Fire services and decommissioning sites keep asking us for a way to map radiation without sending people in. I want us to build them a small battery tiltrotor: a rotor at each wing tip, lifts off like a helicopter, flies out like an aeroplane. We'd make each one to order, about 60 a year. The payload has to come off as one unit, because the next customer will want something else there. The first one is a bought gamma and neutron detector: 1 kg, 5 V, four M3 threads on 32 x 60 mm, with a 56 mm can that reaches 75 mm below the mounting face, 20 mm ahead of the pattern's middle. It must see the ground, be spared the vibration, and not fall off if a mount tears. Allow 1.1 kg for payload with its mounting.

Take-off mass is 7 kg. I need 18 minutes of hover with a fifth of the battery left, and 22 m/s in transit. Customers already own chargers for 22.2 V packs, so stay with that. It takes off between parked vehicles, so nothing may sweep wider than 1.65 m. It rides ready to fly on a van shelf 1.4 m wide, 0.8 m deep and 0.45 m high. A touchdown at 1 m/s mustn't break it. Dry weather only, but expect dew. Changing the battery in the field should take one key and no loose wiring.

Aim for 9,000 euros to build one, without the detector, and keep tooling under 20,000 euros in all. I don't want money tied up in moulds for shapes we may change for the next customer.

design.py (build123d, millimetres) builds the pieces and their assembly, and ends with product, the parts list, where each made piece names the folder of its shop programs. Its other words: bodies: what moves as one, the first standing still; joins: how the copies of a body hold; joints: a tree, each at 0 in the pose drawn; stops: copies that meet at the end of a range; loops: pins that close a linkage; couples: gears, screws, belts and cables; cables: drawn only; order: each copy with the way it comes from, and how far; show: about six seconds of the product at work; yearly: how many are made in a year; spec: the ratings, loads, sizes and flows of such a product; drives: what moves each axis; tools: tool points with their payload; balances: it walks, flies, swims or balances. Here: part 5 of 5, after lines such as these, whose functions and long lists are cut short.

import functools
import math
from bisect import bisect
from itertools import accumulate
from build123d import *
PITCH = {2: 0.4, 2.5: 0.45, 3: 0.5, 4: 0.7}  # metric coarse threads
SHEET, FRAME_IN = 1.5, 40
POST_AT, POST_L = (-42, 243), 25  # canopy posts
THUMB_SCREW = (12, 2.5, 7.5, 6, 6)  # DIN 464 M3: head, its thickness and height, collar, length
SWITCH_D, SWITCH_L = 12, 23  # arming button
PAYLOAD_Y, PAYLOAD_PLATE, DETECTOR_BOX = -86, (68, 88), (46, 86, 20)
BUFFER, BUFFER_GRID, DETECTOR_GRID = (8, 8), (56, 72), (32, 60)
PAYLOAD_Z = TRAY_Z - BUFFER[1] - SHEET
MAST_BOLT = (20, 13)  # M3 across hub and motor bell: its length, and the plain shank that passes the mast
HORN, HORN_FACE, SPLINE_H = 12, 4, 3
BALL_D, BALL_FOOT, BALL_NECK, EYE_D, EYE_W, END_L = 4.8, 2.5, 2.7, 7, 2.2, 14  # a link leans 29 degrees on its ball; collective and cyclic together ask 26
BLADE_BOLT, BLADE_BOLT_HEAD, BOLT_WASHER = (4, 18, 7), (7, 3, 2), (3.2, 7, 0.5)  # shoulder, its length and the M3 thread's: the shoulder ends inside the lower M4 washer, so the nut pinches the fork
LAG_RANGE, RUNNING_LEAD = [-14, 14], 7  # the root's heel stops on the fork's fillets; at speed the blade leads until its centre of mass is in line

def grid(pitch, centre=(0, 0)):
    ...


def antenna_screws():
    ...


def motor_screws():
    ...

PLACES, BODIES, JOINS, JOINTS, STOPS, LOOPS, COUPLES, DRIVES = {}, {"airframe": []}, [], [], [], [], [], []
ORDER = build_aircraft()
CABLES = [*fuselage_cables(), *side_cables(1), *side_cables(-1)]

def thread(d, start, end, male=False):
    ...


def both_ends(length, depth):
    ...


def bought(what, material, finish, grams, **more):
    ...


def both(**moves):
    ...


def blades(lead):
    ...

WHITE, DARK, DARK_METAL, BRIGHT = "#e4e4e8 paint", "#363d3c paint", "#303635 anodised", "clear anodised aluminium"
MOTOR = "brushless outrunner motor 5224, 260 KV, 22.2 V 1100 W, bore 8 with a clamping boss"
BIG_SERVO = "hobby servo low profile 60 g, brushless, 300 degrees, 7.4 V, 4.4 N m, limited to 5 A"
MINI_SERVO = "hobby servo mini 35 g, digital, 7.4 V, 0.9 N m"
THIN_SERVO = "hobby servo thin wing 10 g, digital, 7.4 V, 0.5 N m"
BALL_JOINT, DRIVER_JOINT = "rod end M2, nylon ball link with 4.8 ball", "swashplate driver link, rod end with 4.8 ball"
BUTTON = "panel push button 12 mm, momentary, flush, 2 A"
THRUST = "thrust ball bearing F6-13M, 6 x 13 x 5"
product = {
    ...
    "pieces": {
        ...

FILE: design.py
        "Hub": {"folder": "hub", "material": "aluminium 7075-T6", "finish": BRIGHT},
        "Head plate": {"folder": "head_plate", "material": "aluminium 6061-T6", "finish": BRIGHT},
        "Feathering spindle": {"folder": "feathering_spindle", "material": "alloy steel 42CrMo4", "finish": "polished steel"},
        "Grip": {"folder": "grip", "material": "aluminium 7075-T6", "finish": BRIGHT},
        "Grip spacer": {"folder": "grip_spacer", "material": "aluminium 7075-T6", "finish": BRIGHT},
        "Left blade": {"folder": "left_blade", "material": "PA6-GF30", "finish": "#303635 plastic"},
        "Right blade": {"folder": "right_blade", "material": "PA6-GF30", "finish": "#303635 plastic"},
        "Power board": {"folder": "power_board", "material": "FR4", "finish": "green plastic"},
        "Spar": bought("carbon fibre tube 18 x 15 x 830, cut and drilled", "carbon fibre", "black plastic", 99),
        "Slot liner": bought("rubber edge strip 0.5 x 2.5 x 46", "rubber CR", "black rubber", 0.1),
        "Root spacer": bought("nylon spacer 5.2 x 10 x 10", "PA6", "white plastic", 0.7),
        "Root ring": bought("foam ring 5 x 10 x 10, cellular polyurethane", "foam", "black rubber", 0.2),
        "Boom": bought("carbon fibre tube 10 x 8 x 312", "carbon fibre", "#303635 plastic", 14),
        "Incidence pin": bought("carbon fibre rod 5 x 176", "carbon fibre", "black plastic", 5),
        "Flaperon rod": bought("carbon fibre rod 2 x 364", "carbon fibre", "black plastic", 1.8),
        "Elevator rod": bought("carbon fibre rod 2 x 324", "carbon fibre", "black plastic", 1.6),
        "Hinge bush": bought("nylon sleeve bush 2 x 3.5 x 3", "PA6", "grey plastic", 0.03),
        "Skid plug": bought("rubber end plug for round tube 12 x 1", "rubber CR", "black rubber", 1),
        "Frame spacer": bought("aluminium round spacer M3 x 80, threaded, outside 6", "aluminium", "black anodised", 5.8, threads=both_ends(2 * FRAME_IN, 8)),
        "Canopy post": bought("aluminium round spacer M3 x 25, threaded, outside 6", "aluminium", "black anodised", 1.6, threads=both_ends(POST_L, 8)),
        "Board spacer": {"bought": "STANDOFF M3x10"},
        "Buffer": bought("rubber buffer mount 8 x 8 M3, two tapped holes, 40 Shore A", "rubber on steel inserts", "black rubber", 1.2, threads=both_ends(BUFFER[1], 3)),
        "Detector": bought("gamma and neutron detector, 30 keV to 3 MeV, 5 V 2 W", "aluminium", "#202423 paint", 1000, threads=[thread(3, (*at, 0), (*at, -6)) for at in grid(DETECTOR_GRID)]),
        "Battery": bought("lithium-ion battery pack 6S, 22.2 V 22 Ah 10 C, with 125 A fuse, protection board and thermistor", "lithium cells in foil", "#303635 plastic", 1900),
        "Battery pad": bought("self-adhesive foam strip 14 x 40 x 3.5", "foam", "black rubber", 0.25),
        "Stop pad": bought("self-adhesive foam pad 16 x 14 x 3.5", "foam", "black rubber", 0.1),
        "Battery stop": bought("silicone tube 6 x 8 x 80", "silicone", "black rubber", 2),
        "Battery strap": bought("hook and loop battery strap 20 x 330", "webbing", "black fabric", 5, flexible=True),
        "Power socket": bought("QS8 anti-spark panel connector, 150 A", "PA6", "black plastic", 22),
        "Power plug": bought("QS8 anti-spark cable plug, 150 A", "PA6", "black plastic", 20),
        "Arming switch": bought(BUTTON, "stainless steel 304", "stainless steel", 5, threads=[{"male": True, "d": SWITCH_D, "pitch": 0.75, "from": (0, 0, 0), "to": (0, 0, -12)}]),
        "Arming button": bought(BUTTON, "stainless steel 304", "stainless steel", 0.8),
        "Switch nut": bought("panel nut M12 x 0.75", "nickel brass", "nickel", 1.1, threads=[{"male": False, "d": SWITCH_D, "pitch": 0.75, "from": (0, 0, 0), "to": (0, 0, 3)}]),
        "Servo plug": bought("servo plug, 3 pins, keyed, 5 A", "PA6", "black plastic", 0.4),
        "Latch plug": bought("latching servo plug, 3 pins, keyed, 5 A", "PA6", "black plastic", 0.5),
        "Feed plug": bought("XT30 plug, keyed, 15 A", "PA6", "yellow plastic", 1),
        "Phase plug": bought("bullet plug 3.5 in its sleeve, 60 A", "brass", "black rubber", 0.7),
        "Lamp plug": bought("JST GH plug, 2 pins, keyed, 1 A a pin", "PA6", "white plastic", 0.1),
        "Signal plug": bought("JST GH plug, 6 pins, keyed, 1 A a pin", "PA6", "white plastic", 0.3),
        "Supply plug": bought("JST PH plug, 6 pins, keyed, 2 A a pin", "PA6", "white plastic", 0.4),
        "Autopilot": bought("autopilot with magnetometer on carrier board, 5 V 3 W, 11 servo outputs on a rail with two XT30 inlets", "aluminium", "#404040 paint", 123),
        "Autopilot pad": bought("double-sided damping foam pad 48 x 9 x 3", "foam", "grey rubber", 0.4),
        "Receiver": bought("radio control receiver 2.4 GHz, 5 V 0.3 W", "ABS", "black plastic", 20),
        "Aerial": bought("sleeve dipole aerial 2.4 GHz, on a foot, with its coaxial lead", "ABS", "white plastic", 6),
        "Modem": bought("LTE modem with stub aerial, 5 V 3 W", "aluminium", "black anodised", 28),
        "Video link": bought("5.8 GHz data and video link with stub aerial, 5 V 4 W", "aluminium", "black anodised", 30),
        "Servo regulator": bought("dual voltage regulator, two inputs of 25 V, 7.4 V 2 x 15 A out through ideal diodes", "aluminium", "blue anodised", 75),
        "Speed controller": bought("brushless speed controller 6S, 25 V 80 A, with governor", "aluminium", "black anodised", 60),
        "Airspeed sensor": bought("airspeed sensor with pitot tube, 5 V 0.1 W", "ABS", "black plastic", 12),
        "Satellite antenna": bought("satellite receiver with magnetometer, 5 V 0.5 W", "ABS", "#303635 plastic", 48, threads=[thread(3, (*at, 0), (*at, 6)) for at in antenna_screws()]),
        "Antenna seal": bought("self-adhesive closed-cell EPDM foam ring 62 x 68 x 5", "foam", "black rubber", 0.5),
        "Red lamp": bought("LED navigation lamp, red, 10 to 30 V 1 W", "PC", "#b03020 plastic", 8),
        "Green lamp": bought("LED navigation lamp, green, 10 to 30 V 1 W", "PC", "#5a9020 plastic", 8),
        "Motor base": bought(MOTOR, "aluminium 7075", "#303635 anodised", 40, threads=[thread(3, (*at, 0), (*at, -6)) for at in motor_screws()]),
        "Motor stator": bought(MOTOR, "copper on silicon steel", "copper", 170),
        "Motor bell": bought(MOTOR, "aluminium and steel", "#303635 anodised", 115),
        "Tilt servo case": bought(BIG_SERVO, "aluminium", "black anodised", 58),
        "Tilt servo output": bought(BIG_SERVO, "steel", "steel", 1.5, threads=[thread(3, (0, 0, SPLINE_H), (0, 0, -2.5))]),
        "Tilt pinion": bought("steel servo pinion, module 0.8, 20 teeth, for a spline of 25", "hardened steel", "blackened steel", 8),
        "Swash servo case": bought(MINI_SERVO, "aluminium", "black anodised", 34),
        "Swash servo output": bought(MINI_SERVO, "steel", "steel", 1, threads=[thread(2, (0, 0, SPLINE_H), (0, 0, -2.5))]),
        "Wing servo case": bought(THIN_SERVO, "aluminium", "black anodised", 9),

        "Wing servo output": bought(THIN_SERVO, "steel", "steel", 1, threads=[thread(2, (0, 0, SPLINE_H), (0, 0, -2.5))]),
        "Servo horn": bought("aluminium servo horn 25 teeth, 12 mm", "aluminium", "black anodised", 0.7, threads=[thread(2, (HORN, 0, 1), (HORN, 0, HORN_FACE))]),
        "Ball end": bought(BALL_JOINT, "PA6", "black plastic", 0.2, threads=[thread(2, (END_L, 0, 0), (END_L - 8, 0, 0))]),
        "Link ball": bought(BALL_JOINT, "stainless steel", "chrome", 0.3),
        "Driver link": bought(DRIVER_JOINT, "PA6", "black plastic", 0.3),
        "Driver ball": bought(DRIVER_JOINT, "stainless steel", "chrome", 0.3),
        "Link rod 20": {"bought": "ROD M2x20"},
        "Link rod 25": {"bought": "ROD M2x25"},
        "Mast bearing inner": {"bought": "BEARING 688"},
        "Mast bearing outer": {"bought": "BEARING 688"},
        "Tilt bearing inner": bought("ball bearing 6701-2RS, 12 x 18 x 4", "bearing steel", "steel", 1.1),
        "Tilt bearing outer": bought("ball bearing 6701-2RS, 12 x 18 x 4", "bearing steel", "steel", 2),
        "Swash bearing inner": bought("ball bearing 6704-ZZ, 20 x 27 x 4", "bearing steel", "steel", 2.2),
        "Swash bearing outer": bought("ball bearing 6704-ZZ, 20 x 27 x 4", "bearing steel", "steel", 3.7),
        "Grip bearing inner": {"bought": "BEARING 686"},
        "Grip bearing outer": {"bought": "BEARING 686"},
        "Thrust housing race": bought(THRUST, "bearing steel", "steel", 1),
        "Thrust shaft race": bought(THRUST, "bearing steel", "steel", 1.7),
        "Inner shim": bought("shim ring 6 x 8 x 0.5", "steel", "steel", 0.09),
        "Wire bush": bought("rubber cable grommet with one flange, for a 12 mm hole, bore 9.6", "rubber CR", "black rubber", 0.2),
        "Grommet": bought("rubber grommet for a 20 mm hole, 20 x 15, 1.5 mm panel", "rubber", "black rubber", 1.9, flexible=True),
        "Wire clip": bought("nylon cable clip for three wires of 3, with a foot for M3", "PA6", "black plastic", 0.8),
        "Cable tie": bought("cable tie 2.5 x 100, nylon, 80 N", "PA6", "black plastic", 0.3, flexible=True),
        "Guide sleeve": bought("spacer sleeve 3.2 x 4.5 x 3", "brass", "brass", 0.2),
        "Blade bush": bought("plain bush 4 x 6 x 4, oil-filled", "sintered bronze", "bronze", 0.4),
        "Spindle pin": {"bought": "ISO2338 3x14"},
        "Snap ring": bought("round wire snap ring DIN 7993 A12, on a shaft 12, wire 1", "spring steel", "steel, oiled", 0.21, flexible=True),
        "Mast ring": bought("flat wire snap ring SW 8, on a shaft 8", "spring steel", "steel, oiled", 0.14, flexible=True),
        "Spigot ring": bought("flat wire snap ring SW 20, on a shaft 20", "spring steel", "steel, oiled", 1, flexible=True),
        "Seat ring": bought("flat wire snap ring SB 27, in a bore 27", "spring steel", "steel, oiled", 1.3, flexible=True),
        "Dowel 2.5x14": {"bought": "ISO2338 2.5x14"},
        "Dowel 2.5x8": {"bought": "ISO2338 2.5x8"},
        "Dowel 3x8": {"bought": "ISO2338 3x8"},
        "Dowel 3x30": {"bought": "ISO2338 3x30"},
        "Screw M2x6": {"bought": "ISO4762 M2x6"},
        "Screw M2x8": {"bought": "ISO4762 M2x8", "finish": "zinc flake steel"},
        "Screw M2x12": {"bought": "ISO4762 M2x12"},
        "Screw M3x8": {"bought": "ISO4762 M3x8"},
        "Screw M3x10": {"bought": "ISO4762 M3x10"},
        "Screw M3x12": {"bought": "ISO4762 M3x12"},
        "Screw M3x20": {"bought": "ISO4762 M3x20", "finish": "zinc flake steel"},
        "Mast bolt": bought("socket head bolt M3 x 20 with a plain shank of 13, 12.9, zinc flake", "alloy steel 12.9", "zinc flake steel", 1.5, threads=[thread(3, (0, 0, -MAST_BOLT[1]), (0, 0, -MAST_BOLT[0]), male=True)]),
        "Blade bolt": bought("shoulder screw 4 x 18, M3, 12.9, zinc flake", "alloy steel 12.9", "zinc flake steel", 2.9, threads=[thread(3, (0, 0, -BLADE_BOLT[1] - 3 * PITCH[3]), (0, 0, -BLADE_BOLT[1] - BLADE_BOLT[2]), male=True)]),
        "Disc spring": bought("disc spring DIN 2093 A, 8 x 4.2 x 0.4, 210 N, zinc flake", "spring steel 51CrV4", "zinc flake steel", 0.11, flexible=True),
        "Button screw M2.5x8": {"bought": "ISO7380 M2.5x8", "finish": "blackened steel"},
        "Button screw M3x4": {"bought": "ISO7380 M3x4", "finish": "blackened steel"},
        "Button screw M3x5": {"bought": "ISO7380 M3x5", "finish": "blackened steel"},
        "Button screw M3x6": {"bought": "ISO7380 M3x6", "finish": "blackened steel"},
        "Button screw M3x8": {"bought": "ISO7380 M3x8", "finish": "blackened steel"},
        "Button screw M3x10": {"bought": "ISO7380 M3x10", "finish": "blackened steel"},
        "Button screw M4x8": {"bought": "ISO7380 M4x8", "finish": "blackened steel"},
        "Tapping screw 2.2x6.5": {"bought": "TAPPING 2.2x6.5", "finish": "blackened steel"},
        "Tapping screw 2.2x9.5": {"bought": "TAPPING 2.2x9.5", "finish": "blackened steel"},
        "Tapping screw 2.9x9.5": {"bought": "TAPPING 2.9x9.5", "finish": "blackened steel"},
        "Thumb screw": bought("knurled thumb screw M3 x 6, with collar, head 12 x 7.5", "stainless steel 303", "stainless steel", 3.5, threads=[thread(3, (0, 0, 0), (0, 0, -THUMB_SCREW[4]), male=True)]),
        "Locknut M2": {"bought": "ISO10511 M2"},
        "Stud M3x8": {"bought": "STUD M3x8"},
        "Stud M3x12": {"bought": "STUD M3x12"},
        "Stud M3x18": {"bought": "STUD M3x18"},
        "Clinch nut M2.5": {"bought": "CLINCH M2.5"},
        "Clinch nut M3": {"bought": "CLINCH M3"},
        "Washer M2": {"bought": "ISO7089 M2"},
        "Locknut M3": {"bought": "ISO10511 M3"},
        "Washer M3": {"bought": "ISO7089 M3"},
        "Washer M4": {"bought": "ISO7089 M4"},
    },
    "bodies": BODIES,
    "joins": JOINS,
    "joints": JOINTS,
    "stops": STOPS,
    "loops": LOOPS,
    "couples": COUPLES,
    "drives": DRIVES,
    "tools": [{"on": "Payload plate-1", "at": [0, PAYLOAD_Y, PAYLOAD_Z], "payload_kg": 1.1}],
    "balances": True,  # it flies; at 22 m/s the wing needs its flaperons down and the nacelles partly raised
    "cables": CABLES,
    "order": ORDER,
    "show": [
        {"move": {**both(rotor=360, collective=3), **blades(RUNNING_LEAD)}, "seconds": 1.2, "steady": True},
        {"move": both(rotor=720, cyclic=4, flaperon=-20), "seconds": 1, "steady": True},
        {"move": both(rotor=1260, tilt=88, cyclic=0, collective=3.5, flaperon=0), "seconds": 1.8, "steady": True},
        {"move": {**both(rotor=1620), "left flaperon": 15, "right flaperon": -15, "elevator": 20}, "seconds": 1, "steady": True},
        {"move": {**both(rotor=2160, tilt=0, collective=0, flaperon=0), "elevator": 0}, "seconds": 1.8, "steady": True},
    ],
    "spec": {"grams": 7000, "volts": 22.2, "watts": 1320, "run_hours": 0.3,  # in hover, on 80 % of the pack's 488 Wh
             "loads": [{"on": hub, "newtons": 50, "way": [0, 0, 1]} for hub in ("Hub-1", "Hub-2")]},  # static thrust in a climb
}
